We supply steering and control servos to a large maker of radio-controlled model cars and aircraft. He compares us with other suppliers every year, so a standard-size digital hobby servo must drop into his kits without any change to them.

1. Volume: 50,000 a year. We mould plastics and cut small gears; our finest gear hob is module 0.3, and assembly is by hand.
2. At 6 V: 0.71 N m at stall, 60° in 0.14 s, and 0.24 N m for long periods. The supply is 4.8 to 6 V from the receiver, which gives 2 A at most.
3. The full torque may be taken on an arm as short as 10 mm.
4. Travel is 90° each way. If control is lost, the output must not turn past 105°. Lost motion at the arm: under 2°.
5. Commands are pulses with neutral at 1520 µs, at up to 250 Hz.
6. The kit's frame has a cut-out of 41 × 20.5 mm and four fixing points at 48.5 × 10 mm. They use rubber grommets that need 4.5 mm holes and slide in from the ends. There is 30 mm of room below the frame's face and 18 mm above it.
7. The output stands on the long centreline, 10 mm from the middle of the fixing points. Existing arms need a 25-tooth spline, 5.9 mm across, that stands at least 3 mm clear of the case, and an M3 screw.
8. The lead is 250 mm long, with a three-way plug at 2.54 mm pitch and the supply in the middle. It leaves low, at the end nearer the output, where there is 10 mm of room beyond the cut-out. The servo may be tilted in.
9. Mass: 60 g at most, with the lead.
10. Users replace worn gears themselves, with a screwdriver and no press.
11. Use is dry but dusty. Protection from water is not asked for.

The designer's answer:

I start with speed, because it fixes the reduction. 60° in 0.14 s is 430°/s, or about 71 rpm. A small brushed motor, 16 mm across and 18 long, wound for 20,000 rpm on 6 V, would need about 280:1. But run-up adds about 0.034 s (a 4 g rotor, 11 mm across), and 60° would take 0.17 s. So I have the motor wound for 23,800 rpm and gear it down 223:1, which gives 0.094 + 0.034, or 0.128 s. It stalls at 4.4 mN m and 1.98 A, or 1.91 A behind lead and bridge, just within the receiver's 2 A. With 78% left after gears and pins (an estimate) and 96.6% after lead and bridge, 4.4 × 223 × 0.78 × 0.966 gives 0.74 N m. That is a margin of only 4% over 0.71, and I have to guard it.

**Four stages in a narrow room**

The cut-out allows a body 40.7 × 20 mm. With 1.1 mm walls, the gear room is 17.8 wide.

The last mesh carries about 96 N at stall: 0.265 N m on a pinion of 2.75 mm pitch radius. With module 0.3 and a 4.5 mm face, the root stress would be 96 / (4.5 × 0.3) × 3.6, or 256 MPa, close to the yield of brass. Module 0.5 with squat 25° teeth brings it to about 132. The largest wheel that fits then has 33 teeth and is 17.3 across the tips. On an 11-tooth pinion that gives 3:1.

Three stages in all would leave 74:1 for two of them, or 8.6 each. An 86-tooth wheel of module 0.3 is 26 mm across, which doesn't fit. So there are four stages: 12:50, 11:49, 12:48 and 11:33, or 223:1.

Placed in a row, their centre distances add up to 38.4 mm, and only 30.4 mm lies between the output axis and the far end. I fold the train. The first and third gears turn on a centre pin 11.03 mm from the output, and the second on an outer pin 9.03 mm further on. The motor stands upright beneath, its shaft only 0.3 mm from the outer pin's axis. The outer pin therefore can't reach the deck. A hollow tower covers the motor pinion, has a window for the first wheel and holds the outer pin on top. The second wheel is shaped like a hat and drops over the tower.

Material follows the tooth load, taken as force / (face × module) × 3.6:
- First wheel: 2.4 N on 1 mm, 29 MPa. Aluminium 7075 will do, and saves about 1 g over brass.
- Second wheel: 10.4 N on 1.2 mm, about 104 MPa. Brass.
- Third wheel: 39 N on 2 mm, about 234 MPa. Too near yield for brass, so heat-treated 42CrMo4.

The three compound gears' pinions are of the same steel. The motor pinion, at 2.4 N, is brass.

A hob needs room to run out, and a pinion standing on its own wheel gives none. So each compound gear is two pieces. The pinion is hobbed along its full length, its end teeth are turned down, and these are pressed 0.04 mm tight into the wheel's round bore. They bite like a knurl and need no clocking.

The pins are 2 mm hardened bearing steel. At stall the centre pin sees about 132 N over a 10.7 mm span and bends 0.02 mm. At 1.5 mm diameter it would bend 0.07, more than the 0.03 mm by which I open every centre distance for scatter in the moulded seats. Nor can it be much thicker: the first pinion has only 0.39 mm of steel between bore and tooth root.

**Holding a short shaft against a short arm**

0.71 N m on a 10 mm arm is a 71 N pull, 4.4 mm above the upper bearing's middle. With the bearings 9.65 mm apart, the upper one takes 71 × 14.1 / 9.65 = 104 N from the arm alone. With the tooth force added, the two reactions come to as much as 180 N. In plain bushes, at a friction of 0.15 and 3 mm radius, that costs 0.08 N m, and my margin is only 0.03. Two 6 × 10 × 2.5 ball bearings it is.

The upper one sits in the top case. The lower one fits inside the underside of the output gear, on a hollow boss of the deck, so it adds no height and lets the position sensor's shaft through. Only the rings in the plastic are pressed. The gear slides in both bearings with 0.005 mm of play, so the box opens by hand.

Output gear, shaft and spline are one brass turning. Its wheel is hobbed; the spline must be shaped, as its 0.8 mm neck gives a hob no run-out. At the 5.2 mm neck, around the M3 thread, 0.74 N m gives about 30 MPa in shear.

For position I put a 10 mm potentiometer under the deck on the output axis. Pressing its shaft straight into the gear would load the wiper with every misalignment and make the box hard to open. A small nylon key sits on the shaft's flat instead, and the gear slides over it. The slot is 0.5 mm off centre, so it goes on one way only. A spring strap with a dimple holds the potentiometer up with about 30 N, whatever torque its screws get.

If control fails, a 2.5 mm steel pin in the output gear meets posts in the top case at 94.5°. At stall it pushes with 0.74 / 0.0057 = 130 N. A hollow of the pin's own radius in each post keeps the pressure near 60 MPa.

**Closing the box**

At 50,000 a year the case is moulded, in PA6-GF30; aluminium would weigh about twice as much for the same walls. There are three pieces: a top with the ears, a middle with the deck, and a cover. All have straight pulls without slides, and most walls are drafted. Four 2 × 30 screws run from the cover into the top.

The board lies under the potentiometer, beside the motor, between posts on the cover and ledges in the middle case. Three wires go to the potentiometer, with enough slack to solder them while the board lies outside. The motor's two wires end in a flat plug under the board, with slack to reach it there too; if they were soldered, the user couldn't change the motor. No wire crosses a moving joint. The lead leaves through a rubber grommet that the cover squeezes.

Pressing is done first, on the separate pieces; only the lower bearing is pushed on later. Then the first gear slides in sideways under the tower's cap and the centre pin is pushed through it. Motor, potentiometer and strap follow from below; second gear, lower bearing, key, output gear and third gear from above. The top case meets the middle case's 1.8 mm lip before the pins enter their bushes by 1.3 mm, so it is square by then. Board, grommet, cover, screws and label come last. To change gears, the user takes out the four screws and lifts the top. For the first gear he also takes off the key, the lower bearing and the centre pin by hand. For the motor pinion he lifts off the third gear and then the second, takes out the motor's two screws, draws the board out below, pulls the motor's plug and fits a new motor with its pinion on.

**Against the brief**

- Volume and tooling: met for the gears, none of which is finer than module 0.3. Open for the spline: its finer teeth need a shaping cutter, and whether your shop can use one has to be asked. The hours of hand assembly for 50,000 a year have to be worked out.
- Stall torque: 0.74 N m worked out against 0.71, to be tested; it falls short if gears and pins leave less than 75%. Speed: 23,800 / 223 rpm is 640°/s, or 0.094 s, without load or run-up. Run-up makes it 0.128 s, which leaves 0.012 s for gear drag; to be tested. Current: 1.9 A at stall, but a winding 5% low in resistance would pass 2 A, so its least resistance must be agreed with the motor's maker. A reversal at full speed can briefly draw twice the stall current unless the program limits it. The program must therefore short the motor first and feed in the reverse drive only as it slows, which lengthens reversals a little; to be tested. At 4.8 V, torque and speed fall by about a fifth; running there is to be tested.
- 0.24 N m for long periods: to be tested for heat and wear. Holding it puts about 1.2 W of heat into the motor.
- Full torque on a 10 mm arm: 71 N, carried by the two ball bearings; to be tested.
- Travel: 90° each way lies within the stops and the potentiometer's 220°; to be tested with the program. Overrun: missed. The stops hold 94.5° at stall torque, but a hit at full speed would overload the last stage. The first gear must get a clutch that slips at about 1.5 times the motor's stall torque, so that it still holds at stall when worn and the brass teeth see no more than 1.5 × 132 = 198 MPa; its room and wear have to be worked out.
- Lost motion: to be tested. About 0.06 mm of backlash in each mesh gives 0.6°, and pin play adds a little. With the seats as first moulded I estimate up to 1.5°; correcting the mould should bring it near 1°.
- Pulses: to be tested; the controller's program is still to be written.
- Bay: met. 40.7 × 20 mm in the cut-out of 41 × 20.5, 27.1 of 30 below the frame's face and 15.9 of 18 above, holes to pattern.
- Output: met for the M3 thread and the axis, 10.05 mm from the middle. Spline: met, as it stands 3.6 mm clear against 3. Only 2.3 of that is at full size below a rounded nose, so the grip of existing arms is to be tested.
- Lead: met. It is 250 mm long, its 2.54 mm plug has the supply in the middle, and the grommet stands 5.3 mm past the body, where 10 is free.
- Mass: met, about 49 g against 60.
- Gear change: met with a screwdriver for the output gear and the three compound gears, each as a unit. For the first gear, the pull needed to free the lower bearing is to be tested. The motor pinion is pressed on and has to be changed with the motor. That too takes only a screwdriver, as the motor has a plug at the board; motor, pinion and plug are sold as one spare.
- Dry use: met. Dust: to be tested, as seams and shaft have no seals and fine dust can get in. The shaft needs a seal above its upper bearing; room and drag are to be worked out.

Wear stays open. The brass flanks of the output gear are overloaded at stall; they will bed in and gain play in long, heavy use. That gear must be of a harder metal, and its life worked out. The third stage's steel isn't hardened further and would pit if held near stall for long; it needs nitriding. The motor pinion's tooth tips are only 0.11 mm wide.

The model that follows has no clutch, and the program with its braking isn't written. Please don't release the servo until both are done and tested and the open points above are settled.

design.py (build123d, millimetres) builds the pieces and their assembly, and ends with product, the parts list, where each made piece names the folder of its shop programs. Its other words: bodies: what moves as one, the first standing still; joins: how the copies of a body hold; joints: a tree, each at 0 in the pose drawn; flexible: thin and springy; stops: copies that meet at the end of a range; couples: gears, screws, belts and cables; cables: drawn only; order: each copy with the way it comes from, and how far; show: about six seconds of the product at work; yearly: how many are made in a year; spec: the ratings, loads, sizes and flows of such a product; drives: what moves each axis; tools: tool points with their payload. Part 1 of 2:

FILE: design.py
"""Standard-size digital hobby servo: 0.71 N m and 0.14 s for 60 degrees at 6 V."""
from collections import namedtuple
from functools import cache
from math import acos, cos, pi, radians, sin, tan

from build123d import *

# ---------------------------------------------------------------- outside of the case
# x runs from the lead end, z up from the base; the three case pieces share this datum.
CASE_LENGTH = 40.7
CASE_WIDTH = 20
CASE_CORNER = 0.8
CASE_MID = CASE_LENGTH / 2
DRAFT = 0.6
SKIN_DRAFT = 1
EDGE_ROUND = 0.25
SEAM_BREAK = 0.15  # the edge above each seam
LOWER_SEAM = 5
DECK = 25.4  # the upper seam, a little above the gear deck
SHOULDER = 37.1
SHOULDER_FRONT = (3.2, 34.7)  # x where the front slope begins, z where it ends
SHOULDER_REAR = (23.5, 33.4)  # the same for the long slope
SHOULDER_BLENDS = (3, 18)  # into the front slope and the long one
ROOF = 37.6
ROOF_WIDTH = 17.6
ROOF_DRAFT = 2
ROOF_FRONT = 2
ROOF_FRONT_LEAN = 20
ROOF_BACK = ((24.9, ROOF), (27, 35.9), (28.7, 33))  # radius about the output axis, z
WAVE_X = 21.5
WAVE_SWING = 1.5
WAVE_STEP = 3.7
WAVE_WIDTH = 1.1
CONE_FOOT_D, CONE_TOP_D, CONE_TOP, CONE_BLEND = 14.4, 11.2, 39, 0.8
DISC_D, CASE_HEIGHT = 10.2, 39.4
SHAFT_HOLE_D = 6.3
EAR_Z, EAR_THICK, EAR_LENGTH = 27.1, 2.5, 7
EAR_ROOT_WIDTH, EAR_TIP_WIDTH = 19.2, 18.7
MOUNT_PITCH = (48.5, 10)  # standard-size servo bay
MOUNT_HOLE_D, MOUNT_SLOT = 4.5, 2.4
EAR_RIB_LENGTH, EAR_RIB_WIDTH, EAR_RIB_LOW, EAR_RIB_HIGH, EAR_RIB_ROUND = 3.7, 1.7, 0.7, 1.2, 0.5
LABEL_X, LABEL_SIZE, LABEL_CORNER, LABEL_THICK, LABEL_ROOM = 27.7, (10.8, 15.8), 0.8, 0.15, 0.15
COVER_DRAFT = 2
COVER_CREASE, COVER_CHAMFER = 3, 28  # height and angle of the chamfer round the base
RELIEF_SIZE, RELIEF_DEPTH, RELIEF_DRAFT = (4.8, 4.9), 1.7, 10
SILL_CREASE = 1  # under the grommet the end wall runs on down to this height

# ---------------------------------------------------------------- gear train, 223 : 1
Gear = namedtuple("Gear", "module teeth shift pressure backlash", defaults=(20, 0))
SHIFT, BACKLASH = 0.4, 0.04  # the backlash comes off the wheels, which leaves the pinions their tips
LAST_SHIFT, LAST_PRESSURE, LAST_BACKLASH = 0.2, 25, 0.015  # squat teeth for the brass; each gear gives this backlash
MOTOR_PINION, FIRST_WHEEL = Gear(0.3, 12, SHIFT), Gear(0.3, 50, -SHIFT, backlash=BACKLASH)
FIRST_PINION, SECOND_WHEEL = Gear(0.3, 11, SHIFT), Gear(0.3, 49, -SHIFT, backlash=BACKLASH)
SECOND_PINION, THIRD_WHEEL = Gear(0.3, 12, SHIFT), Gear(0.3, 48, -SHIFT, backlash=BACKLASH)
THIRD_PINION, OUTPUT_WHEEL = Gear(0.5, 11, LAST_SHIFT, LAST_PRESSURE, LAST_BACKLASH), Gear(0.5, 33, -LAST_SHIFT, LAST_PRESSURE, LAST_BACKLASH)
MESH_PLAY = 0.03  # each pair of shafts stands this much wider than its pitch circles, for the scatter of the moulded seats


def centres(pinion, wheel):
    return pinion.module * (pinion.teeth + wheel.teeth) / 2 + MESH_PLAY


def tip_d(gear):
    return gear.module * (gear.teeth + 2 + 2 * gear.shift)


def root_d(gear):
    return gear.module * (gear.teeth - 2.5 + 2 * gear.shift)


OUTPUT_X = 10.3
CENTRE_X = OUTPUT_X + centres(THIRD_PINION, OUTPUT_WHEEL)
OUTER_X = CENTRE_X + centres(FIRST_PINION, SECOND_WHEEL)
MOTOR_X = CENTRE_X + centres(MOTOR_PINION, FIRST_WHEEL)
TRAVEL = 90  # degrees that the controller drives each way
OVERTRAVEL = 4.5

FLOOR = 24  # of the gear room, sunk below the seam
END_PLAY, TOP_PLAY = 0.05, 0.15  # under each gear, and under the top case
PIN_END_PLAY = 0.2
PROUD = 0.1  # bushes and pinions stand out by this, as thrust faces
PRESS, LIGHT_PRESS = 0.04, 0.02  # interference on the diameter
BREAK = 0.15  # chamfer on small turned pieces
LEAD_IN = 0.3
PIN_D, PIN_PLAY = 2, 0.01  # plain h5 pins: a push fit in the H7 bushes, and this play in the gears
PINION_BORE = PIN_D + PIN_PLAY
BUSH_D, BUSH_LENGTH = 3.5, 1.5
FIRST_FACE, SECOND_FACE, THIRD_FACE, OUTPUT_FACE = 1, 1.2, 2, 4.5
WHEEL_GAP = 0.5  # between wheels that overlap, twice what they can float
SMALL_SEAT_D, LARGE_SEAT_D = 3.5, 5.5  # a wheel's reamed bore, in which its pinion's turned-down teeth bite like a knurl
HAT_D, HAT_BORE, HAT_HEIGHT, HAT_CROWN = 9.6, 8.6, 5.9, 1.2
DISH_D, DISH_DEPTH = 11.5, 0.7  # lightens the steel wheel
MOTOR_PINION_Z, MOTOR_PINION_LENGTH, MOTOR_PINION_BORE = 23.4, 2.8, 1.45

DECK_BUSH_TOP = FLOOR + 2 * PROUD
FIRST_PINION_Z = DECK_BUSH_TOP + END_PLAY
FIRST_WHEEL_Z = FIRST_PINION_Z + PROUD
SECOND_WHEEL_Z = FIRST_WHEEL_Z + FIRST_FACE + WHEEL_GAP
THIRD_PINION_Z = SECOND_WHEEL_Z + SECOND_FACE + WHEEL_GAP
OUTPUT_TEETH_Z = THIRD_PINION_Z + PROUD
THIRD_WHEEL_Z = OUTPUT_TEETH_Z + OUTPUT_FACE + WHEEL_GAP
SECOND_PINION_Z = SECOND_WHEEL_Z + HAT_HEIGHT - HAT_CROWN - PROUD
TRAIN_TOP = THIRD_WHEEL_Z + THIRD_FACE + PROUD
TOP_BUSH_Z = TRAIN_TOP + TOP_PLAY
DECK_BUSH_Z = DECK_BUSH_TOP - BUSH_LENGTH
PIN_TOP = TOP_BUSH_Z + BUSH_LENGTH - PIN_END_PLAY
OUTER_PIN_Z = 28.1
FIRST_PINION_LENGTH = THIRD_PINION_Z - END_PLAY - FIRST_PINION_Z
SECOND_PINION_LENGTH = TRAIN_TOP - SECOND_PINION_Z
THIRD_PINION_LENGTH = TRAIN_TOP - THIRD_PINION_Z
CENTRE_PIN_LENGTH = PIN_TOP - DECK_BUSH_Z
OUTER_PIN_LENGTH = PIN_TOP - OUTER_PIN_Z

# ---------------------------------------------------------------- output gear, heights from its underside
BEARING_BORE, BEARING_D, BEARING_WIDTH = 6, 10, 2.5  # MR106
INNER_RING_D, OUTER_RING_BORE = 7.9, 8  # balls and cage go with the inner ring
RING_SLIP = 0.005  # the gear slides over one bearing and through the other; only the rings in the plastic are pressed
RING_SHOULDER_D, RING_RELIEF_D, RING_RELIEF = 6.8, 9, 0.3
OUTPUT_Z = FIRST_WHEEL_Z + FIRST_FACE + WHEEL_GAP
UPPER_BEARING_Z = 35.5
SPLINE_TOP = 43
SPLINE_TEETH, SPLINE_D, SPLINE_ROOT_D, SPLINE_LENGTH = 25, 5.9, 5.4, 4  # 25T servo spline
SPLINE_GROOVE_R = 0.35
NECK_D, NECK_WIDTH = 5.2, 0.8  # run-out under the spline
SPLINE_NOSE_R, SPLINE_NOSE_ANGLE = 2, 41
HUB_D = 11.4
ARM_THREAD, ARM_THREAD_DEPTH, ARM_TAP_DRILL, ARM_DRILL_DEPTH, ARM_COUNTERSINK = 3, 5, 2.5, 9, 3.7  # M3 arm screw
SLOT_SIZE, SLOT_CORNER, SLOT_DEPTH = (5.4, 6.8), 1.2, 2.6  # for the drive key
SLOT_OFFSET = 0.5  # off centre along its length, so that the gear goes on one way only
STOP_PIN_D, STOP_PIN_LENGTH, STOP_PIN_DEPTH, STOP_RADIUS = 2.5, 5, 3, 5.7  # in line with a tooth
OUTPUT_LENGTH = SPLINE_TOP - OUTPUT_Z
OUTPUT_TEETH_FROM = OUTPUT_TEETH_Z - OUTPUT_Z
OUTPUT_TEETH_TO = OUTPUT_TEETH_FROM + OUTPUT_FACE
JOURNAL_FROM = UPPER_BEARING_Z - TOP_PLAY - OUTPUT_Z
SPLINE_FROM = OUTPUT_LENGTH - SPLINE_LENGTH
SLOT_FROM = BEARING_WIDTH + RING_RELIEF
STOP_PIN_Z = OUTPUT_TEETH_Z + OUTPUT_FACE - STOP_PIN_DEPTH

# ---------------------------------------------------------------- motor, potentiometer, screws
MOTOR_D, MOTOR_LENGTH, MOTOR_Z = 16, 18, 21.8
MOTOR_BOSS_D, MOTOR_BOSS, MOTOR_SHAFT_D = 6, 1.2, 1.5
MOTOR_SCREW_Y, MOTOR_THREAD, MOTOR_THREAD_DEPTH = 5.8, 1.6, 3.2
MOTOR_TAG, MOTOR_TAG_SIZE = (-2.5, 4.5), (1.5, 0.3, 2)
ARMATURE_D, ARMATURE_LENGTH, ARMATURE_TOP, AIR_GAP = 11, 9, -4, 0.3  # three poles
COMMUTATOR_D, COMMUTATOR_LENGTH = 3, 3
MOTOR_SCREW_LENGTH, MOTOR_SCREW_GRIP, MOTOR_SCREW_HEAD = 4, 1.6, (3.2, 1.3)
POT_Z, POT_SIZE, POT_THICK, POT_SHAFT_D, POT_SHAFT_LENGTH = 22.2, 10, 4.5, 3, 8.8
POT_COLLAR_D, POT_COLLAR = 4, 1.2  # centres it under the bearing's boss
POT_FLAT, POT_FLAT_LENGTH = 2.2, 2.4
POT_PIN_X, POT_PIN_PITCH, POT_PIN_SIZE = -4.5, 2.5, (0.3, 0.9, 2.5)
POT_SCREW_Y, POT_SCREW_D, POT_SCREW_LENGTH, POT_SCREW_HEAD = 6.7, 1.7, 4, (3, 1.1)
POT_SCREW_PILOT = 1.4
STRAP_SIZE, STRAP_THICK, STRAP_HOLE_D = (4, 16.8), 0.25, 1.9
DIMPLE_D, DIMPLE_HEIGHT = 1, 0.3  # in the strap's middle, the only place where it touches the potentiometer
STRAP_PRELOAD = 0.2  # the dimple is drawn this far into the potentiometer
STRAP_Z = POT_Z - POT_THICK - DIMPLE_HEIGHT + STRAP_PRELOAD
KEY_PLAY = (0.2, 0.4)  # across and along the slot
KEY_RIB_D, KEY_RIB_PITCH, KEY_NOSE = 1, 3.8, 0.5  # four ribs take up the play across it
KEY_GRIP = 0.05  # on the shaft's flat
KEY_Z = POT_Z + POT_SHAFT_LENGTH - POT_FLAT_LENGTH
SCREW_D, SCREW_PITCH, SCREW_LENGTH, SCREW_HEAD = 2, 0.6, 30, (3.3, 1.1)
SCREW_PILOT, SCREW_CLEARANCE, SCREW_TIP_ROOM = 1.7, 2.2, 0.6
SCREW_INSET = 2.5
SCREWS = [(x, side * (CASE_WIDTH / 2 - SCREW_INSET)) for x in (SCREW_INSET, CASE_LENGTH - SCREW_INSET) for side in (-1, 1)]

# ---------------------------------------------------------------- inside of the case
WALL = 1.2
RIB = 0.9
FIT = 0.05  # a side, between mouldings
INSIDE_ROUND = 0.4
PILLAR_R = 1.9  # round each case screw
LIP_INSET, LIP_THICK, LIP_HEIGHT = 0.9, 0.8, 1.8  # it squares the top case before the pins reach their bushes
LIP_GATE = 0.5  # its height where the first wheel slides in
GEAR_ROOM_INSET = 1.1
BEARING_BOSS_D, BUSH_BOSS_D = 12.2, 5.4
BOSS_RIBS, BOSS_RIB_WIDTH = 6, 0.6  # inside the lower bearing
STOP_POST, STOP_BUTTRESS, STOP_POST_Y, STOP_POST_GAP = (2.2, 4.2), (3.2, 1.2), 5.2, 0.4
STOP_CRADLE = 0.7  # depth of the hollow in which the pin lands
BODY_ROOM_INSET = 1.25
MOTOR_PAD_D, MOTOR_PAD_WIDTH = 8, 5.4
MOTOR_SCREW_HOLE, MOTOR_SCREW_RECESS = 1.8, 3.5
TOWER_D, TOWER_BORE, TOWER_NOSE_D, TOWER_BOSS_D = 7.4, 5.6, 5.3, 3.8
TOWER_CEILING = 27.3
WHEEL_ROOM = 0.2  # round the first wheel
POT_HOLE_D, POT_PAD_D, POT_RIB_LENGTH, POT_BOSS = 3.3, 7, 6, (3.4, 4)
LEDGE_X = (6.5, 19)  # ledges above the board, posts below it
COVER_ROOM_INSET, COVER_LIP, COVER_POST = 1.55, 1, 2
LOWER_INSET = (DECK - LOWER_SEAM) * tan(radians(DRAFT))
DECK_UNDERSIDE = FLOOR - WALL
BAY_END = CENTRE_X  # the wall between board and motor stands under the centre pin
CHANNEL_WAIST = (LOWER_SEAM + DECK) / 2
CEILING = TOP_BUSH_Z + BUSH_LENGTH
BOSS_TOP = OUTPUT_Z + BEARING_WIDTH - PROUD
FIRST_WHEEL_WAY = tip_d(FIRST_WHEEL) + 2 * WHEEL_ROOM

# ---------------------------------------------------------------- board, lead and plug
BOARD_X, BOARD_Z, BOARD_SIZE, BOARD_THICK = 12.1, 7.5, (18, 17), 1
BOARD_PLAY = 0.2  # between posts and ledges
BOARD_NOTCH, BOARD_CORNER = (1.5, 3.1), 0.6  # clears the screw pillars
LEAD_PADS = [(-5.6, y) for y in (-2.2, 0, 2.2)]  # signal, supply, ground, on the board
POT_PADS = [(-7.7, y) for y in (-POT_PIN_PITCH, 0, POT_PIN_PITCH)]  # ground, wiper, 3.3 V
MOTOR_PLUG_X, MOTOR_PLUG_SIZE, MOTOR_PLUG_PITCH = 5.2, (7, 7, 2), 1.5  # under the board
LEAD_Z, CORE_D, MOTOR_WIRE_D, POT_WIRE_D = 3.6, 1.2, 0.8, 0.8
GROMMET_NOTCH, GROMMET_SQUEEZE = (5.2, 2.8), 0.4  # the cover squeezes the neck on to the lead
GROMMET_NECK = tuple(size + GROMMET_SQUEEZE for size in GROMMET_NOTCH)
POT_LOOP_X, POT_LOOP_Z = 15, (10.9, 15.7)  # slack in the three wires, to solder them with the board outside
MOTOR_LOOP_X, MOTOR_LOOP_R, MOTOR_LOOP_Z = 13, 3.1, 4.2  # slack in the two motor wires, to plug them in with the board outside
GROMMET_FLANGE, GROMMET_FLANGE_THICK = (6.5, 4.2), 1.5
GROMMET_ROOT, GROMMET_TIP, GROMMET_NOSE = (5.4, 3), (4.6, 2), 4
GROMMET_COLLAR_THICK = 0.9
LEAD_DROOP, LEAD_RUN, LEAD_TURN = 28, 58, 10  # the lead is drawn 100 of its 250 long
PLUG_SIZE, PLUG_PITCH, PLUG_X = (14, 7.9, 2.6), 2.54, -45  # JR receiver plug

BASE = (Align.CENTER, Align.CENTER, Align.MIN)
HANGING = (Align.CENTER, Align.CENTER, Align.MAX)


# ================================================================ shared sketches
def level(z):
    return Plane.XY.offset(z)


def drafted(sketch, height, angle=DRAFT):
    """An extrusion along z, up or down, whose walls lean in from the sketch."""
    way = (0, 0, 1 if height > 0 else -1)
    with BuildPart() as part:
        extrude(sketch, abs(height), dir=way)
        walls = [f for f in part.faces() if abs(f.normal_at().Z) < 0.5]
        draft(walls, Plane(sketch.bounding_box().center(), z_dir=way), angle)
    return part.part


def disc(d, z, x=0, y=0):
    with BuildSketch(level(z)) as face:
        with Locations((x, y)):
            Circle(d / 2)
    return face.sketch


def pad(length, width, z, x=0, y=0, corner=0):
    with BuildSketch(level(z)) as face:
        with Locations((x, y)):
            RectangleRounded(length, width, corner) if corner else Rectangle(length, width)
    return face.sketch


def lead_in(d, z, way, x, y=0):
    """The cone that chamfers the mouth of a hole, which runs up (1) or down (-1) from z."""
    return drafted(disc(d + 2 * LEAD_IN, z, x, y), way * (LEAD_IN + PROUD), 45)


def plan(inset, z, corner=CASE_CORNER):
    """The case's outline, drawn in on all sides."""
    return pad(CASE_LENGTH - 2 * inset, CASE_WIDTH - 2 * inset, z, CASE_MID, corner=corner)


def corner_pads(length, width, corner, z):
    """Four fields that reach in from the case's corners."""
    with BuildSketch(level(z)) as fields:
        with Locations((CASE_MID, 0)), GridLocations(CASE_LENGTH, CASE_WIDTH, 2, 2):
            RectangleRounded(2 * length, 2 * width, corner)
    return fields.sketch


def room_plan(inset, z, pillar=PILLAR_R):
    """The inside of a case piece, between the four screw pillars."""
    reach = SCREW_INSET + pillar
    with BuildSketch(level(z)) as room:
        add(plan(inset, 0, 0))
        add(corner_pads(reach, reach, pillar, 0), mode=Mode.SUBTRACT)
        square = [v for v in room.vertices() if abs(v.X - inset) < 1e-6 or abs(v.X - CASE_LENGTH + inset) < 1e-6 or abs(v.Y) > CASE_WIDTH / 2 - inset - 1e-6]
        fillet(square, INSIDE_ROUND)
    return room.sketch


def side_view(*points):
    """A closed outline of (x, z) points."""
    with BuildSketch(Plane.XZ) as face:
        with BuildLine():
            Polyline(*points, close=True)
        make_face()
    return face.sketch


def polar(r, angle):
    return r * cos(angle), r * sin(angle)


def half_tooth(gear, r):
    """Half the angle that an involute tooth takes up at radius r."""
    pressure, pitch_r = radians(gear.pressure), gear.module * gear.teeth / 2
    thick = gear.module * (pi / 2 + 2 * gear.shift * tan(pressure)) - gear.backlash
    roll = acos(min(1, pitch_r * cos(pressure) / r))
    return thick / (2 * pitch_r) + tan(pressure) - pressure - tan(roll) + roll


def gear_outline(gear, z):
    """Involute teeth, the first of them on +x."""
    tip, root, step = tip_d(gear) / 2, root_d(gear) / 2, 2 * pi / gear.teeth
    foot = max(root, gear.module * gear.teeth / 2 * cos(radians(gear.pressure)))
    radii = [foot + (tip - foot) * k / 3 for k in range(4)]
    rising, falling = ([polar(r, side * half_tooth(gear, r)) for r in radii] for side in (-1, 1))
    start = half_tooth(gear, foot)
    with BuildLine() as tooth:
        if foot > root:
            Line(polar(root, -start), rising[0])
            Line(falling[0], polar(root, start))
        Spline(*rising)
        ThreePointArc(rising[-1], (tip, 0), falling[-1])
        Spline(*falling[::-1])
        ThreePointArc(polar(root, start), polar(root, step / 2), polar(root, step - start))
    with BuildSketch(level(z)) as teeth:
        make_face([edge.moved(place) for place in PolarLocations(0, gear.teeth) for edge in tooth.edges()])
    return teeth.sketch


# ================================================================ top case
def crown():
    """The pad round the shaft and the roof, parted by a wavy groove."""
    foot = ROOF_BACK[-1][1]
    height = ROOF - foot
    with BuildPart() as part:
        add(drafted(pad(CASE_LENGTH, ROOF_WIDTH + 2 * height * tan(radians(ROOF_DRAFT)), foot, CASE_MID), height, ROOF_DRAFT))
        front = side_view((0, foot), (ROOF_FRONT - height * tan(radians(ROOF_FRONT_LEAN)), foot), (ROOF_FRONT, ROOF), (0, ROOF))
        extrude(front, CASE_WIDTH, both=True, mode=Mode.SUBTRACT)
        with BuildSketch(Plane.XZ):
            with BuildLine():
                back = [(OUTPUT_X + r, z) for r, z in ROOF_BACK]
                ThreePointArc(*back)
                Polyline(back[-1], (OUTPUT_X, foot), (OUTPUT_X, ROOF), back[0])
            make_face()
        revolve(axis=Axis((OUTPUT_X, 0, 0), (0, 0, 1)), mode=Mode.INTERSECT)
        fillet(part.faces().sort_by(Axis.Z)[-1].edges(), EDGE_ROUND)
        with BuildSketch(level(foot)):
            with BuildLine():
                for side, x in ((1, WAVE_X), (-1, WAVE_X - WAVE_WIDTH)):
                    wave = [(x - WAVE_SWING * (k % 2), k * WAVE_STEP) for k in range(-2, 3)]
                    Spline(*wave, tangents=[(0, 1)] * len(wave))
                for side in (-1, 1):
                    near, far = side * 2 * WAVE_STEP, side * CASE_WIDTH / 2
                    Polyline((WAVE_X, near), (WAVE_X, far), (WAVE_X - WAVE_WIDTH, far), (WAVE_X - WAVE_WIDTH, near))
            make_face()
        extrude(amount=height, dir=(0, 0, 1), mode=Mode.SUBTRACT)
    return part.part


def ear_rib():
    root, tip, foot = CASE_MID - WALL, CASE_MID + EAR_RIB_LENGTH, EAR_Z + EAR_THICK
    with BuildPart() as rib:
        with BuildSketch(level(foot), mode=Mode.PRIVATE) as outline:
            with Locations((CASE_MID, 0)):
                SlotOverall(2 * EAR_RIB_LENGTH, EAR_RIB_WIDTH)
        add(drafted(outline.sketch, 2 * EAR_RIB_HIGH, 2 * ROOF_DRAFT))
        split(bisect_by=Plane((tip, 0, foot + EAR_RIB_LOW), z_dir=(EAR_RIB_HIGH - EAR_RIB_LOW, 0, EAR_RIB_LENGTH)), keep=Keep.BOTTOM)
        fillet(rib.faces().sort_by(Axis.Z)[-1].edges(), EAR_RIB_ROUND)
        split(bisect_by=Plane.YZ.offset(root))
    return rib.part


def ear():
    """A slotted mounting ear with its rib, pointing to +x from the case's middle."""
    root, tip = CASE_MID - WALL, CASE_MID + EAR_LENGTH
    with BuildPart() as part:
        with BuildSketch(level(EAR_Z), mode=Mode.PRIVATE) as outline:
            Polygon((root, -EAR_ROOT_WIDTH / 2), (tip, -EAR_TIP_WIDTH / 2), (tip, EAR_TIP_WIDTH / 2), (root, EAR_ROOT_WIDTH / 2), align=None)
            fillet(outline.vertices().group_by(Axis.X)[-1], CASE_CORNER)
        add(drafted(outline.sketch, EAR_THICK))
        fillet(part.edges().group_by(Axis.Z)[-1].sort_by(Axis.X)[1:], EDGE_ROUND)
        with BuildSketch(level(EAR_Z + EAR_THICK), mode=Mode.PRIVATE) as slots:
            with Locations(*[(MOUNT_PITCH[0] / 2, side * MOUNT_PITCH[1] / 2) for side in (-1, 1)]):
                Circle(MOUNT_HOLE_D / 2)
                Rectangle(EAR_LENGTH, MOUNT_SLOT, align=(Align.MIN, Align.CENTER))
        for slot in slots.sketch.faces():
            add(drafted(slot, -EAR_THICK), mode=Mode.SUBTRACT)
        add(ear_rib())
    return part.part


def shoulder_line(drop=0):
    """The side view of the shoulders, or of their underside."""
    (front_x, front_z), (rear_x, rear_z) = SHOULDER_FRONT, SHOULDER_REAR
    with BuildSketch(Plane.XZ) as face:
        Polygon((0, DECK), (CASE_LENGTH, DECK), (CASE_LENGTH, rear_z - drop), (rear_x, SHOULDER - drop),
                (front_x + drop / 3, SHOULDER - drop), (drop / 3, front_z - drop), (0, front_z - drop - WALL), align=None)
        for knee, blend in zip(face.vertices().group_by(Axis.Y)[-1].sort_by(Axis.X), SHOULDER_BLENDS):
            fillet(face.vertices().sort_by_distance(knee)[0], blend - drop)
    return face.sketch


@cache
def top_skin():
    """The top case before it is hollowed."""
    with BuildPart() as part:
        add(drafted(plan(0, EAR_Z), ROOF - EAR_Z, SKIN_DRAFT))
        extrude(plan(0, EAR_Z), DECK - EAR_Z)
        chamfer(part.edges().group_by(Axis.Z)[0], SEAM_BREAK)
        extrude(shoulder_line(), CASE_WIDTH, both=True, mode=Mode.INTERSECT)
        sharp = [e for e in part.edges() if e.bounding_box().min.Z > SHOULDER_REAR[1] - WALL and not (e.bounding_box().size.Y > ROOF_WIDTH and WALL < e.center().X < CASE_LENGTH - WALL)]
        fillet(sharp, EDGE_ROUND)
        add(crown())
        with BuildSketch(Plane.XZ) as boss:
            with Locations((OUTPUT_X, 0)):
                Polygon((0, ROOF), (CONE_FOOT_D / 2, ROOF), (CONE_TOP_D / 2, CONE_TOP), (DISC_D / 2, CONE_TOP), (DISC_D / 2, CASE_HEIGHT), (0, CASE_HEIGHT), align=None)
            fillet(boss.vertices().sort_by(Axis.X)[-2], CONE_BLEND)
        revolve(axis=Axis((OUTPUT_X, 0, 0), (0, 0, 1)))
        with Locations((CASE_MID, 0, 0)), PolarLocations(0, 2):
            add(ear())
        extrude(pad(*(size + 2 * LABEL_ROOM for size in LABEL_SIZE), ROOF, LABEL_X, corner=LABEL_CORNER), -LABEL_THICK, mode=Mode.SUBTRACT)
    return part.part


def gear_room():
    """The hollow of the top case: full width under the shoulders, narrower under the roof."""
    floor = DECK + LIP_HEIGHT
    with BuildPart() as vault:
        foot = ROOF_BACK[-1][1] - 2 * WALL
        start = OUTPUT_X - BEARING_D / 2
        add(drafted(pad(CASE_LENGTH, ROOF_WIDTH - 2 * RIB, foot, start + CASE_MID), CEILING - foot, ROOF_DRAFT))
        back = [(OUTPUT_X + r - WALL * 2 / 3, z - (ROOF - CEILING)) for r, z in ROOF_BACK]
        revolve(side_view((OUTPUT_X, CEILING), *back, (back[-1][0], foot), (OUTPUT_X, foot)), Axis((OUTPUT_X, 0, 0), (0, 0, 1)), mode=Mode.INTERSECT)
        extrude(shoulder_line(WALL), CASE_WIDTH, both=True)
        add(drafted(room_plan(GEAR_ROOM_INSET, floor), ROOF - floor), mode=Mode.INTERSECT)
    return vault.part


def stop_post(side):
    """A post with a buttress behind it, and a hollow of the pin's own radius in its face."""
    foot = OUTPUT_TEETH_Z + OUTPUT_FACE + STOP_POST_GAP
    ahead, y = polar(STOP_RADIUS, side * radians(180 - TRAVEL - OVERTRAVEL))
    face_x = OUTPUT_X + ahead + STOP_PIN_D / 2 - STOP_CRADLE
    spread = 2 * (STOP_PIN_Z + STOP_PIN_LENGTH - foot) * tan(radians(DRAFT))
    with BuildPart() as post:
        add(drafted(pad(*STOP_POST, CEILING, face_x + STOP_POST[0] / 2, side * (STOP_POST_Y + STOP_POST[1] / 2), INSIDE_ROUND), foot - CEILING))
        add(drafted(pad(*STOP_BUTTRESS, CEILING, face_x + STOP_CRADLE + STOP_BUTTRESS[0] / 2, side * (STOP_POST_Y + STOP_BUTTRESS[1]), INSIDE_ROUND), foot - CEILING))
        add(drafted(disc(STOP_PIN_D + spread, foot, OUTPUT_X + ahead, y), CEILING - foot), mode=Mode.SUBTRACT)
    return post.part


def make_top_case():
    with BuildPart() as case:
        add(top_skin())
        add(gear_room(), mode=Mode.SUBTRACT)
        extrude(room_plan(LIP_INSET - FIT, DECK, PILLAR_R - FIT), LIP_HEIGHT, mode=Mode.SUBTRACT)  # rebate for the lip
        for side in (-1, 1):
            add(stop_post(side))
        # seat of the upper bearing
        add(drafted(disc(BEARING_BOSS_D, CEILING, OUTPUT_X), UPPER_BEARING_Z - LEAD_IN - CEILING, ROOF_DRAFT))
        seat, relief = (BEARING_D - PRESS) / 2, RING_RELIEF_D / 2
        mouth, shoulder = UPPER_BEARING_Z - LEAD_IN, UPPER_BEARING_Z + BEARING_WIDTH
        bore = [(0, mouth), (seat + LEAD_IN, mouth), (seat, UPPER_BEARING_Z), (seat, shoulder), (relief, shoulder), (relief, shoulder + RING_RELIEF),
                (SHAFT_HOLE_D / 2, shoulder + RING_RELIEF), (SHAFT_HOLE_D / 2, CASE_HEIGHT), (0, CASE_HEIGHT)]
        revolve(side_view(*[(OUTPUT_X + r, z) for r, z in bore]), Axis((OUTPUT_X, 0, 0), (0, 0, 1)), mode=Mode.SUBTRACT)
        # sockets of the two pin bushes
        for x in (CENTRE_X, OUTER_X):
            add(drafted(disc(BUSH_BOSS_D, CEILING, x), TOP_BUSH_Z + PROUD - CEILING, ROOF_DRAFT))
            extrude(disc(BUSH_D - PRESS, CEILING, x), -BUSH_LENGTH, mode=Mode.SUBTRACT)
            add(lead_in(BUSH_D - PRESS, TOP_BUSH_Z + PROUD, 1, x), mode=Mode.SUBTRACT)
        # pilot holes of the case screws
        for x, y in SCREWS:
            end = SHOULDER_FRONT[1] if x < CASE_MID else RELIEF_DEPTH + SCREW_LENGTH + SCREW_TIP_ROOM  # the taller pillars are cored on up
            add(drafted(disc(SCREW_PILOT + FIT, DECK, x, y), end - DECK), mode=Mode.SUBTRACT)
            add(drafted(disc(SCREW_CLEARANCE, DECK, x, y), LEAD_IN, 45), mode=Mode.SUBTRACT)
    return case.part


# ================================================================ middle case
def tower_room():
    """The hollow that houses the motor pinion; it is cored from below."""
    with BuildPart() as room:
        add(drafted(disc(TOWER_BORE, DECK_UNDERSIDE, MOTOR_X), TOWER_CEILING - DECK_UNDERSIDE, SKIN_DRAFT))
    return room.part


def ribbed_seat():
    """The section of the lower bearing's boss: under size but for its narrow ribs, so that fingers pull the bearing off."""
    with BuildSketch(level(OUTPUT_Z)) as face:
        with Locations((OUTPUT_X, 0)):
            with PolarLocations(0, BOSS_RIBS // 2, 90, 180):
                Rectangle(RING_SHOULDER_D, BOSS_RIB_WIDTH)
            Circle((BEARING_BORE + LIGHT_PRESS) / 2, mode=Mode.INTERSECT)
            Circle((BEARING_BORE - PRESS) / 2)
    return face.sketch


def deck_fittings():
    """Bearing boss and tower; each is flattened so that the first wheel slides in from the side."""
    with BuildPart() as part:
        shoulder, tip = RING_SHOULDER_D / 2, BEARING_BORE / 2 - LEAD_IN
        extrude(ribbed_seat(), BOSS_TOP - OUTPUT_Z)
        nose = [(tip, BOSS_TOP), (shoulder, BOSS_TOP), (shoulder, BOSS_TOP - shoulder + tip)]
        revolve(side_view(*[(OUTPUT_X + r, z) for r, z in nose]), Axis((OUTPUT_X, 0, 0), (0, 0, 1)), mode=Mode.SUBTRACT)
        extrude(disc(RING_SHOULDER_D, FLOOR, OUTPUT_X), OUTPUT_Z - FLOOR)
        cap_top = TOWER_CEILING + WALL
        add(drafted(disc(TOWER_D, FLOOR, MOTOR_X), cap_top - FLOOR, SKIN_DRAFT))
        add(drafted(pad(FIRST_WHEEL_WAY + 2 * PROUD, CASE_WIDTH, cap_top, CENTRE_X), FLOOR - cap_top, SKIN_DRAFT), mode=Mode.SUBTRACT)
        add(drafted(disc(TOWER_NOSE_D, TOWER_CEILING, MOTOR_X), WALL, SKIN_DRAFT))
        add(drafted(disc(TOWER_BOSS_D, cap_top, OUTER_X), SECOND_PINION_Z - END_PLAY - cap_top, SKIN_DRAFT))
    return part.part


def lower_rooms():
    """The bay for potentiometer and board, and the motor's room, at the lower seam."""
    with BuildSketch(level(LOWER_SEAM)) as rooms:
        add(room_plan(BODY_ROOM_INSET, 0))
        add(pad(RIB, CASE_WIDTH, 0, BAY_END + RIB / 2), mode=Mode.SUBTRACT)
        fillet([v for v in rooms.vertices() if abs(v.X - BAY_END) < WALL], INSIDE_ROUND)
    return rooms.sketch.faces()


def potentiometer_pocket():
    """A pad to bear on, a rib at each end, and at each side a boss for the strap's screw."""
    pocket, drop = POT_SIZE + 2 * FIT, STRAP_Z - DECK_UNDERSIDE
    with BuildPart() as part:
        for side in (-1, 1):
            add(drafted(pad(RIB + PROUD, POT_RIB_LENGTH, DECK_UNDERSIDE, OUTPUT_X + side * (pocket + RIB + PROUD) / 2), drop))
            add(drafted(pad(*POT_BOSS, DECK_UNDERSIDE, OUTPUT_X, side * (pocket + POT_BOSS[1]) / 2, INSIDE_ROUND), drop))
            add(drafted(disc(POT_SCREW_PILOT + FIT, STRAP_Z, OUTPUT_X, side * POT_SCREW_Y), POT_SCREW_LENGTH + SCREW_TIP_ROOM), mode=Mode.SUBTRACT)
        add(drafted(pad(pocket + 2 * LEAD_IN, pocket + 2 * LEAD_IN, STRAP_Z, OUTPUT_X), LEAD_IN, 45), mode=Mode.SUBTRACT)
        add(drafted(disc(POT_PAD_D, DECK_UNDERSIDE, OUTPUT_X), POT_Z - DECK_UNDERSIDE, ROOF_DRAFT))
    return part.part


def make_middle_case():
    with BuildPart() as case:
        add(drafted(plan(0, DECK), LOWER_SEAM - DECK))
        chamfer(case.edges().group_by(Axis.Z)[0], SEAM_BREAK)
        # lip that locates the top case, and the gears' floor inside it
        lip_top = DECK + LIP_HEIGHT
        extrude(room_plan(LIP_INSET, DECK), LIP_HEIGHT)
        chamfer(case.faces().sort_by(Axis.Z)[-1].edges(), LEAD_IN)
        add(drafted(room_plan(LIP_INSET + LIP_THICK, lip_top, PILLAR_R + LIP_THICK), FLOOR - lip_top), mode=Mode.SUBTRACT)
        extrude(pad(FIRST_WHEEL_WAY, CASE_WIDTH, lip_top, CENTRE_X, -CASE_WIDTH / 2), LIP_GATE - LIP_HEIGHT, mode=Mode.SUBTRACT)
        add(deck_fittings())
        # the two rooms under the deck
        for room in lower_rooms():
            add(drafted(room, DECK_UNDERSIDE - LOWER_SEAM), mode=Mode.SUBTRACT)
        # pads that the motor is screwed against
        drop = MOTOR_Z - DECK_UNDERSIDE
        add(drafted(disc(MOTOR_PAD_D, DECK_UNDERSIDE, MOTOR_X), drop, ROOF_DRAFT))
        add(drafted(pad(MOTOR_PAD_WIDTH, CASE_WIDTH - 2 * RIB, DECK_UNDERSIDE, MOTOR_X), drop, ROOF_DRAFT))
        add(drafted(disc(BUSH_BOSS_D, DECK_UNDERSIDE, CENTRE_X), drop, ROOF_DRAFT))
        extrude(disc(MOTOR_BOSS_D + FIT, MOTOR_Z, MOTOR_X), MOTOR_BOSS + 2 * PROUD, mode=Mode.SUBTRACT)
        add(lead_in(MOTOR_BOSS_D + FIT, MOTOR_Z, 1, MOTOR_X), mode=Mode.SUBTRACT)
        add(tower_room(), mode=Mode.SUBTRACT)
        for side in (-1, 1):
            extrude(disc(MOTOR_SCREW_HOLE, MOTOR_Z, MOTOR_X, side * MOTOR_SCREW_Y), MOTOR_SCREW_GRIP, mode=Mode.SUBTRACT)
            extrude(disc(MOTOR_SCREW_RECESS, FLOOR, MOTOR_X, side * MOTOR_SCREW_Y), MOTOR_Z + MOTOR_SCREW_GRIP - FLOOR, mode=Mode.SUBTRACT)
        # sockets of the centre bush and the outer pin
        for d, x, floor, mouth in ((BUSH_D - PRESS, CENTRE_X, DECK_BUSH_Z, FLOOR), (PIN_D - LIGHT_PRESS, OUTER_X, OUTER_PIN_Z, SECOND_PINION_Z - END_PLAY)):
            extrude(disc(d, floor, x), mouth - floor, mode=Mode.SUBTRACT)
            add(lead_in(d, mouth, -1, x), mode=Mode.SUBTRACT)
        # pocket of the potentiometer, the pilot for its collar and the way for its shaft
        add(potentiometer_pocket())
        extrude(disc(POT_COLLAR_D + PRESS, POT_Z, OUTPUT_X), POT_COLLAR + 2 * PROUD, mode=Mode.SUBTRACT)
        add(lead_in(POT_COLLAR_D + PRESS, POT_Z, 1, OUTPUT_X), mode=Mode.SUBTRACT)
        add(drafted(disc(POT_HOLE_D + PROUD, POT_Z, OUTPUT_X), BOSS_TOP - POT_Z), mode=Mode.SUBTRACT)
        # ledges over the board
        for x in LEDGE_X:
            for side in (-1, 1):
                ledge = pad(WALL + PROUD, 2 * RIB, DECK_UNDERSIDE, x, side * (CASE_WIDTH / 2 - BODY_ROOM_INSET - PROUD))
                add(drafted(ledge, BOARD_Z + BOARD_THICK + BOARD_PLAY - DECK_UNDERSIDE))
        # screw channels, cored from both ends
        for x, y in SCREWS:
            for end in (LOWER_SEAM, DECK):
                mouth = SCREW_CLEARANCE + 2 * abs(CHANNEL_WAIST - end) * tan(radians(DRAFT))
                add(drafted(disc(mouth, end, x, y), CHANNEL_WAIST - end), mode=Mode.SUBTRACT)
    return case.part


# ================================================================ bottom cover
def base_chamfer(inset, crease, angle, floor):
    """All that lies above the chamfer which begins at the height crease."""
    with BuildPart() as part:
        top = LOWER_SEAM + COVER_LIP
        add(drafted(plan(inset - (top - crease) * tan(radians(angle)), top, 0), floor - top, angle))
    return part.part


def chamfered_tray(crease):
    with BuildPart() as part:
        add(drafted(plan(LOWER_INSET, LOWER_SEAM, CASE_CORNER - LOWER_INSET), -LOWER_SEAM, COVER_DRAFT))
        inset = LOWER_INSET + (LOWER_SEAM - crease) * tan(radians(COVER_DRAFT))
        add(base_chamfer(inset, crease, COVER_CHAMFER, 0), mode=Mode.INTERSECT)
    return part.part


@cache
def cover_skin():
    """The cover before it is hollowed."""
    with BuildPart() as part:
        add(chamfered_tray(SILL_CREASE))
        extrude(pad(2 * SCREW_INSET, GROMMET_NOTCH[0], 0), LOWER_SEAM, mode=Mode.INTERSECT)  # sill under the grommet
        add(chamfered_tray(COVER_CREASE))
        for relief in corner_pads(*RELIEF_SIZE, PILLAR_R, 0).faces():
            add(drafted(relief, RELIEF_DEPTH, RELIEF_DRAFT), mode=Mode.SUBTRACT)
    return part.part


def make_bottom_cover():
    lip_outside = CASE_WIDTH / 2 - BODY_ROOM_INSET - FIT
    lip_from, lip_to = SCREW_INSET + PILLAR_R + INSIDE_ROUND, BAY_END - INSIDE_ROUND
    lips = [(lip_to - lip_from, RIB, (lip_from + lip_to) / 2, side * (lip_outside - RIB / 2)) for side in (-1, 1)]
    notch_floor = LEAD_Z - GROMMET_NOTCH[1] / 2
    with BuildPart() as room:
        with BuildSketch(level(LOWER_SEAM), mode=Mode.PRIVATE) as mouth:
            add(room_plan(COVER_ROOM_INSET, 0))
            for length, width, x, y in lips:
                add(pad(length + 2 * RIB, width, 0, x - RIB, y), mode=Mode.SUBTRACT)
        add(drafted(mouth.sketch, WALL - LOWER_SEAM))
        add(base_chamfer(COVER_ROOM_INSET, notch_floor, COVER_CHAMFER, WALL), mode=Mode.INTERSECT)
        for block in corner_pads(RELIEF_SIZE[0] + RIB, RELIEF_SIZE[1] + RIB, PILLAR_R + RIB, WALL).faces():
            add(drafted(block, RELIEF_DEPTH, RELIEF_DRAFT), mode=Mode.SUBTRACT)
    with BuildPart() as cover:
        add(cover_skin())
        add(room.part, mode=Mode.SUBTRACT)
        # lips that locate it, and posts under the board
        for length, width, x, y in lips:
            add(drafted(pad(length, width, LOWER_SEAM, x, y), COVER_LIP, ROOF_DRAFT))
            for post_x in LEDGE_X:
                add(drafted(pad(COVER_POST, width, LOWER_SEAM, post_x, y), BOARD_Z - LOWER_SEAM))
        extrude(pad(2 * SCREW_INSET, GROMMET_NOTCH[0], notch_floor), GROMMET_NOTCH[1], mode=Mode.SUBTRACT)  # notch for the grommet
        for x, y in SCREWS:
            add(drafted(disc(SCREW_CLEARANCE + PROUD, LOWER_SEAM, x, y), -LOWER_SEAM), mode=Mode.SUBTRACT)
    return cover.part


def across(size, x, corner):
    """A rounded rectangle square to the lead."""
    with BuildSketch(Plane.YZ.offset(x)) as face:
        RectangleRounded(*size, corner)
    return face.sketch


def lead_slot(x):
    with BuildSketch(Plane.YZ.offset(x)) as face:
        SlotOverall(3 * CORE_D, CORE_D)
    return face.sketch


def make_grommet():
    """Its origin lies on the lead, in the outer face of the end wall."""
    neck = COVER_ROOM_INSET + FIT - LOWER_INSET
    tip = -GROMMET_FLANGE_THICK - GROMMET_NOSE
    with BuildPart() as grommet:
        extrude(across(GROMMET_FLANGE, 0, CASE_CORNER), -GROMMET_FLANGE_THICK)
        fillet(grommet.faces().sort_by(Axis.X)[0].edges(), EDGE_ROUND)
        loft([across(GROMMET_ROOT, -GROMMET_FLANGE_THICK, EDGE_ROUND), across(GROMMET_TIP, tip, EDGE_ROUND)])
        extrude(across(GROMMET_NECK, 0, EDGE_ROUND), neck)
        extrude(across((GROMMET_FLANGE[0], GROMMET_NECK[1]), neck, CASE_CORNER), GROMMET_COLLAR_THICK)
        extrude(lead_slot(tip), neck + GROMMET_COLLAR_THICK - tip, mode=Mode.SUBTRACT)
    return grommet.part


def make_label():
    with BuildPart() as label:
        extrude(pad(*LABEL_SIZE, 0, corner=LABEL_CORNER), LABEL_THICK)
    return label.part


# ================================================================ gears, pins and bushes
def output_profile():
    """The turned outside of the output gear as (radius, z), from the hub over the g5 journal to the spline's nose; the last stretch is an arc."""
    rim, shoulder, journal, spline = tip_d(OUTPUT_WHEEL) / 2, RING_SHOULDER_D / 2, (BEARING_BORE - RING_SLIP) / 2, SPLINE_D / 2
    nose = radians(SPLINE_NOSE_ANGLE)
    return [(HUB_D / 2, 0), (HUB_D / 2, OUTPUT_TEETH_FROM), (rim, OUTPUT_TEETH_FROM), (rim, OUTPUT_TEETH_TO),
            (shoulder, OUTPUT_TEETH_TO), (shoulder, JOURNAL_FROM), (journal, JOURNAL_FROM), (journal, SPLINE_FROM - NECK_WIDTH - BREAK), (spline, SPLINE_FROM - NECK_WIDTH),
            (spline, OUTPUT_LENGTH - SPLINE_NOSE_R * sin(nose)), (spline - SPLINE_NOSE_R * (1 - cos(nose)), OUTPUT_LENGTH)]


def output_recess():
    """The seat of the lower bearing as (radius, z), from its floor to its mouth."""
    seat = (BEARING_D + RING_SLIP) / 2
    return [(RING_RELIEF_D / 2, SLOT_FROM), (RING_RELIEF_D / 2, BEARING_WIDTH), (seat, BEARING_WIDTH), (seat, LEAD_IN), (seat + LEAD_IN, 0)]


def tooth_gaps(gear, z):
    with BuildSketch(level(z)) as gaps:
        Circle(tip_d(gear) / 2 + gear.module)
        add(gear_outline(gear, 0), mode=Mode.SUBTRACT)
    return gaps.sketch


def make_output_gear():
    with BuildPart() as gear:
        *outside, nose = output_profile()
        with BuildSketch(Plane.XZ):
            with BuildLine():
                Polyline(nose, (0, OUTPUT_LENGTH), (0, SLOT_FROM), *output_recess(), *outside)
                RadiusArc(outside[-1], nose, -SPLINE_NOSE_R)
            make_face()
        revolve(axis=Axis.Z)
        extrude(tooth_gaps(OUTPUT_WHEEL, OUTPUT_TEETH_FROM), OUTPUT_FACE, dir=(0, 0, 1), mode=Mode.SUBTRACT)
        with BuildSketch(level(SPLINE_FROM)):
            Circle(RING_SHOULDER_D / 2)
            Circle(NECK_D / 2, mode=Mode.SUBTRACT)
        extrude(amount=-NECK_WIDTH, mode=Mode.SUBTRACT)
        with BuildSketch(level(SPLINE_FROM)):
            with PolarLocations(SPLINE_ROOT_D / 2 + SPLINE_GROOVE_R, SPLINE_TEETH):
                Circle(SPLINE_GROOVE_R)
        extrude(amount=SPLINE_LENGTH, mode=Mode.SUBTRACT)
        with Locations((0, 0, OUTPUT_LENGTH)):
            CounterSinkHole(ARM_THREAD / 2, ARM_COUNTERSINK / 2, ARM_THREAD_DEPTH, 90)
            Hole(ARM_TAP_DRILL / 2, ARM_DRILL_DEPTH)
        extrude(pad(*SLOT_SIZE, SLOT_FROM, 0, SLOT_OFFSET, SLOT_CORNER), SLOT_DEPTH, mode=Mode.SUBTRACT)
        with Locations((STOP_RADIUS, 0, OUTPUT_TEETH_TO)):
            CounterSinkHole(STOP_PIN_D / 2, STOP_PIN_D / 2 + BREAK, STOP_PIN_DEPTH, 90)
    return gear.part


def flatted(z, tight=0):
    """The section of the potentiometer's shaft at its flat, or of a hole that grips the flat."""
    with BuildSketch(level(z)) as face:
        Circle(POT_SHAFT_D / 2)
        split(bisect_by=Plane.YZ.offset(POT_FLAT - POT_SHAFT_D / 2 - tight), keep=Keep.BOTTOM)
    return face.sketch


def make_drive_key():
    """A finger slides it down the potentiometer's shaft to the end of the flat. The output gear shuts it in, and leaves it free along the slot and in height."""
    with BuildPart() as key:
        extrude(pad(*(size - play for size, play in zip(SLOT_SIZE, KEY_PLAY)), 0, 0, SLOT_OFFSET, SLOT_CORNER), POT_FLAT_LENGTH)
        chamfer(key.edges().group_by(Axis.Z)[-1], KEY_NOSE)
        with Locations((0, SLOT_OFFSET)), GridLocations(SLOT_SIZE[0] + LIGHT_PRESS - KEY_RIB_D, KEY_RIB_PITCH, 2, 2):
            add(pin(KEY_RIB_D, POT_FLAT_LENGTH - KEY_NOSE, BREAK))
        extrude(flatted(0, KEY_GRIP), POT_FLAT_LENGTH, mode=Mode.SUBTRACT)
        chamfer(key.faces().sort_by(Axis.Z)[0].inner_wires()[0].edges(), LEAD_IN)
    return key.part


def make_potentiometer_strap():
    """A leaf spring: its ends are screwed flat on their bosses, and its dimple presses the potentiometer against the deck."""
    with BuildPart() as strap:
        extrude(pad(*STRAP_SIZE, 0, corner=CASE_CORNER), STRAP_THICK)
        with GridLocations(0, 2 * POT_SCREW_Y, 1, 2):
            Hole(STRAP_HOLE_D / 2)
        for z, mode in ((STRAP_THICK, Mode.ADD), (0, Mode.SUBTRACT)):
            add(drafted(disc(DIMPLE_D + 2 * DIMPLE_HEIGHT, z), DIMPLE_HEIGHT, 45), mode=mode)
    return strap.part


def pinion_profile(gear, length, seat_d, stub_length):
    """A pinion's blank as (radius, z), from the end that goes into the wheel."""
    stub, tip = (seat_d + PRESS) / 2, tip_d(gear) / 2
    return [(stub - BREAK, 0), (stub, BREAK), (stub, stub_length), (tip, stub_length), (tip, length - BREAK), (tip - BREAK, length)]


FIRST_PINION_SIZES = (FIRST_PINION, FIRST_PINION_LENGTH, SMALL_SEAT_D, FIRST_FACE + PROUD)
SECOND_PINION_SIZES = (SECOND_PINION, SECOND_PINION_LENGTH, SMALL_SEAT_D, HAT_CROWN + PROUD)
THIRD_PINION_SIZES = (THIRD_PINION, THIRD_PINION_LENGTH, LARGE_SEAT_D, THIRD_FACE - DISH_DEPTH + PROUD)


def stub_pinion(gear, length, seat_d, stub_length):
    bore = PINION_BORE / 2
    with BuildPart() as pinion:
        outside = pinion_profile(gear, length, seat_d, stub_length)
        revolve(side_view((bore, BREAK), (bore + BREAK, 0), *outside, (bore + BREAK, length), (bore, length - BREAK)), Axis.Z)
        extrude(tooth_gaps(gear, 0), length, dir=(0, 0, 1), mode=Mode.SUBTRACT)
    return pinion.part


def make_first_pinion():
    return stub_pinion(*FIRST_PINION_SIZES)


def make_second_pinion():
    return stub_pinion(*SECOND_PINION_SIZES)

def make_third_pinion():
    return stub_pinion(*THIRD_PINION_SIZES)


def make_motor_pinion():
    with BuildPart() as pinion:
        extrude(gear_outline(MOTOR_PINION, 0), MOTOR_PINION_LENGTH, dir=(0, 0, 1))
        Hole(MOTOR_PINION_BORE / 2)
    return pinion.part


def flat_wheel(gear, face, seat_d, dish=0):
    """Its pinion enters from +z."""
    with BuildPart() as wheel:
        extrude(gear_outline(gear, 0), face, dir=(0, 0, 1))
        if dish:
            extrude(disc(DISH_D, face), -dish, mode=Mode.SUBTRACT)
        with Locations((0, 0, face - dish)):
            CounterSinkHole(seat_d / 2, seat_d / 2 + BREAK, counter_sink_angle=90)
    return wheel.part


def make_first_wheel():
    return flat_wheel(FIRST_WHEEL, FIRST_FACE, SMALL_SEAT_D)


def make_third_wheel():
    return flat_wheel(THIRD_WHEEL, THIRD_FACE, LARGE_SEAT_D, DISH_DEPTH)


def make_second_wheel():
    """Hat-shaped: it covers the tower."""
    with BuildPart() as wheel:
        extrude(gear_outline(SECOND_WHEEL, 0), SECOND_FACE, dir=(0, 0, 1))
        Cylinder(HAT_D / 2, HAT_HEIGHT, align=BASE)
        chamfer(wheel.edges().group_by(Axis.Z)[-1], LEAD_IN)
        Cylinder(HAT_BORE / 2, HAT_HEIGHT - HAT_CROWN, align=BASE, mode=Mode.SUBTRACT)
        with Locations((0, 0, HAT_HEIGHT)):
            CounterSinkHole(SMALL_SEAT_D / 2, SMALL_SEAT_D / 2 + BREAK, counter_sink_angle=90)
    return wheel.part


def pin(d, length, edge):
    with BuildPart() as part:
        Cylinder(d / 2, length, align=BASE)
        chamfer(part.edges().filter_by(GeomType.CIRCLE), edge)
    return part.part


def make_centre_pin():
    return pin(PIN_D, CENTRE_PIN_LENGTH, LEAD_IN)


def make_outer_pin():
    return pin(PIN_D, OUTER_PIN_LENGTH, LEAD_IN)


def make_pin_bush():
    """Its thrust face lies on z = 0."""
    with BuildPart() as bush:
        Cylinder(BUSH_D / 2, BUSH_LENGTH, align=BASE)
        chamfer(bush.edges().group_by(Axis.Z)[-1], BREAK)
        Hole(PIN_D / 2)
        chamfer(bush.faces().sort_by(Axis.Z)[0].inner_wires()[0].edges(), BREAK)
    return bush.part


def make_control_board():
    length, width = BOARD_SIZE
    with BuildPart() as board:
        with BuildSketch() as outline:
            Rectangle(length, width)
            with Locations((-length / 2, -width / 2), (-length / 2, width / 2)):
                Rectangle(2 * BOARD_NOTCH[0], 2 * BOARD_NOTCH[1], mode=Mode.SUBTRACT)
            fillet(outline.vertices(), BOARD_CORNER)
        extrude(amount=BOARD_THICK)
    return board.part


# ================================================================ bought parts
def make_stop_pin():
    return pin(STOP_PIN_D, STOP_PIN_LENGTH, STOP_PIN_D / 10)  # its three raised grooves are left out


def make_inner_ring():
    with BuildPart() as ring:
        Cylinder(RING_SHOULDER_D / 2 + PROUD, BEARING_WIDTH, align=BASE)
        extrude(disc(INNER_RING_D, LEAD_IN), BEARING_WIDTH - 2 * LEAD_IN)
        Hole(BEARING_BORE / 2)
        chamfer([e for e in ring.edges().filter_by(GeomType.CIRCLE) if e.radius < RING_SHOULDER_D / 2], BREAK)
    return ring.part


def make_outer_ring():
    with BuildPart() as ring:
        Cylinder(BEARING_D / 2, BEARING_WIDTH, align=BASE)
        chamfer(ring.edges().filter_by(GeomType.CIRCLE), 2 * PROUD)
        Hole(OUTER_RING_BORE / 2)
    return ring.part


def make_motor_can():
    with BuildPart() as can:
        Cylinder(MOTOR_D / 2, MOTOR_LENGTH, align=HANGING)
        fillet(can.edges().filter_by(GeomType.CIRCLE), INSIDE_ROUND)
        Cylinder(MOTOR_BOSS_D / 2, MOTOR_BOSS, align=BASE)
        extrude(disc(MOTOR_BOSS_D - WALL, -MOTOR_LENGTH), -MOTOR_BOSS)  # rear bearing
        extrude(disc(MOTOR_SHAFT_D + PRESS, MOTOR_BOSS), -MOTOR_LENGTH, mode=Mode.SUBTRACT)
        extrude(disc(ARMATURE_D + 2 * AIR_GAP, ARMATURE_TOP + AIR_GAP), -ARMATURE_LENGTH - COMMUTATOR_LENGTH - 2 * AIR_GAP, mode=Mode.SUBTRACT)  # between the magnets
        for side in (-1, 1):
            extrude(disc(MOTOR_THREAD, 0, 0, side * MOTOR_SCREW_Y), -MOTOR_THREAD_DEPTH, mode=Mode.SUBTRACT)
            with Locations((MOTOR_TAG[0], side * MOTOR_TAG[1], -MOTOR_LENGTH)):
                Box(*MOTOR_TAG_SIZE, align=HANGING)
    return can.part


def make_motor_rotor():
    with BuildPart() as rotor:
        end = MOTOR_PINION_Z + MOTOR_PINION_LENGTH - MOTOR_Z
        extrude(disc(MOTOR_SHAFT_D, end), MOTOR_BOSS + FIT - MOTOR_LENGTH - end)
        chamfer(rotor.edges().group_by(Axis.Z)[-1], BREAK)
        with BuildSketch(level(ARMATURE_TOP)):
            Circle(ARMATURE_D / 2)
            with PolarLocations(ARMATURE_D / 2, 3):
                Rectangle(ARMATURE_D / 2, WALL, mode=Mode.SUBTRACT)
        extrude(amount=-ARMATURE_LENGTH)
        extrude(disc(COMMUTATOR_D, ARMATURE_TOP - ARMATURE_LENGTH), -COMMUTATOR_LENGTH)
    return rotor.part


def make_potentiometer_body():
    with BuildPart() as body:
        extrude(pad(POT_SIZE, POT_SIZE, 0, corner=CASE_CORNER), -POT_THICK)
        Cylinder(POT_COLLAR_D / 2, POT_COLLAR, align=BASE)
        extrude(disc(POT_SHAFT_D + PRESS, POT_COLLAR), WALL - POT_THICK - POT_COLLAR, mode=Mode.SUBTRACT)
        with Locations((POT_PIN_X, 0, -POT_THICK)), GridLocations(0, POT_PIN_PITCH, 1, 3):
            Box(*POT_PIN_SIZE, align=HANGING)
    return body.part


def make_potentiometer_shaft():
    with BuildPart() as shaft:
        round_end = POT_SHAFT_LENGTH - POT_FLAT_LENGTH
        extrude(disc(POT_SHAFT_D, round_end), WALL + FIT - POT_THICK - round_end)
        extrude(flatted(round_end), POT_FLAT_LENGTH)
        chamfer(shaft.edges().group_by(Axis.Z)[-1], BREAK)
    return shaft.part


def pan_screw(d, length, head):
    """A cross-recessed pan head screw; the shank points to -z."""
    head_d, head_height = head
    with BuildPart() as screw:
        Cylinder(head_d / 2, head_height, align=BASE)
        fillet(screw.edges().group_by(Axis.Z)[-1], head_height / 2)
        Cylinder(d / 2, length, align=HANGING)
        chamfer(screw.edges().group_by(Axis.Z)[0], d / 8)
        for size in ((d, d / 4), (d / 4, d)):
            add(drafted(pad(*size, head_height), -head_height * 2 / 3, 5), mode=Mode.SUBTRACT)
    return screw.part


def make_case_screw():
    return pan_screw(SCREW_D, SCREW_LENGTH, SCREW_HEAD)


def make_motor_screw():
    return pan_screw(MOTOR_THREAD, MOTOR_SCREW_LENGTH, MOTOR_SCREW_HEAD)


def make_potentiometer_screw():
    return pan_screw(POT_SCREW_D, POT_SCREW_LENGTH, POT_SCREW_HEAD)


def make_motor_plug():
    """Plug and socket together, hanging from the board; the wires enter at -x."""
    length, width, height = MOTOR_PLUG_SIZE
    with BuildPart() as plug:
        Box(length, width, height, align=HANGING)
        for side in (-1, 1):
            with Locations((-length / 2, side * MOTOR_PLUG_PITCH / 2, -height / 2)):
                Box(2 * MOTOR_WIRE_D, MOTOR_WIRE_D + LEAD_IN, MOTOR_WIRE_D + LEAD_IN, mode=Mode.SUBTRACT)  # wire entry
    return plug.part
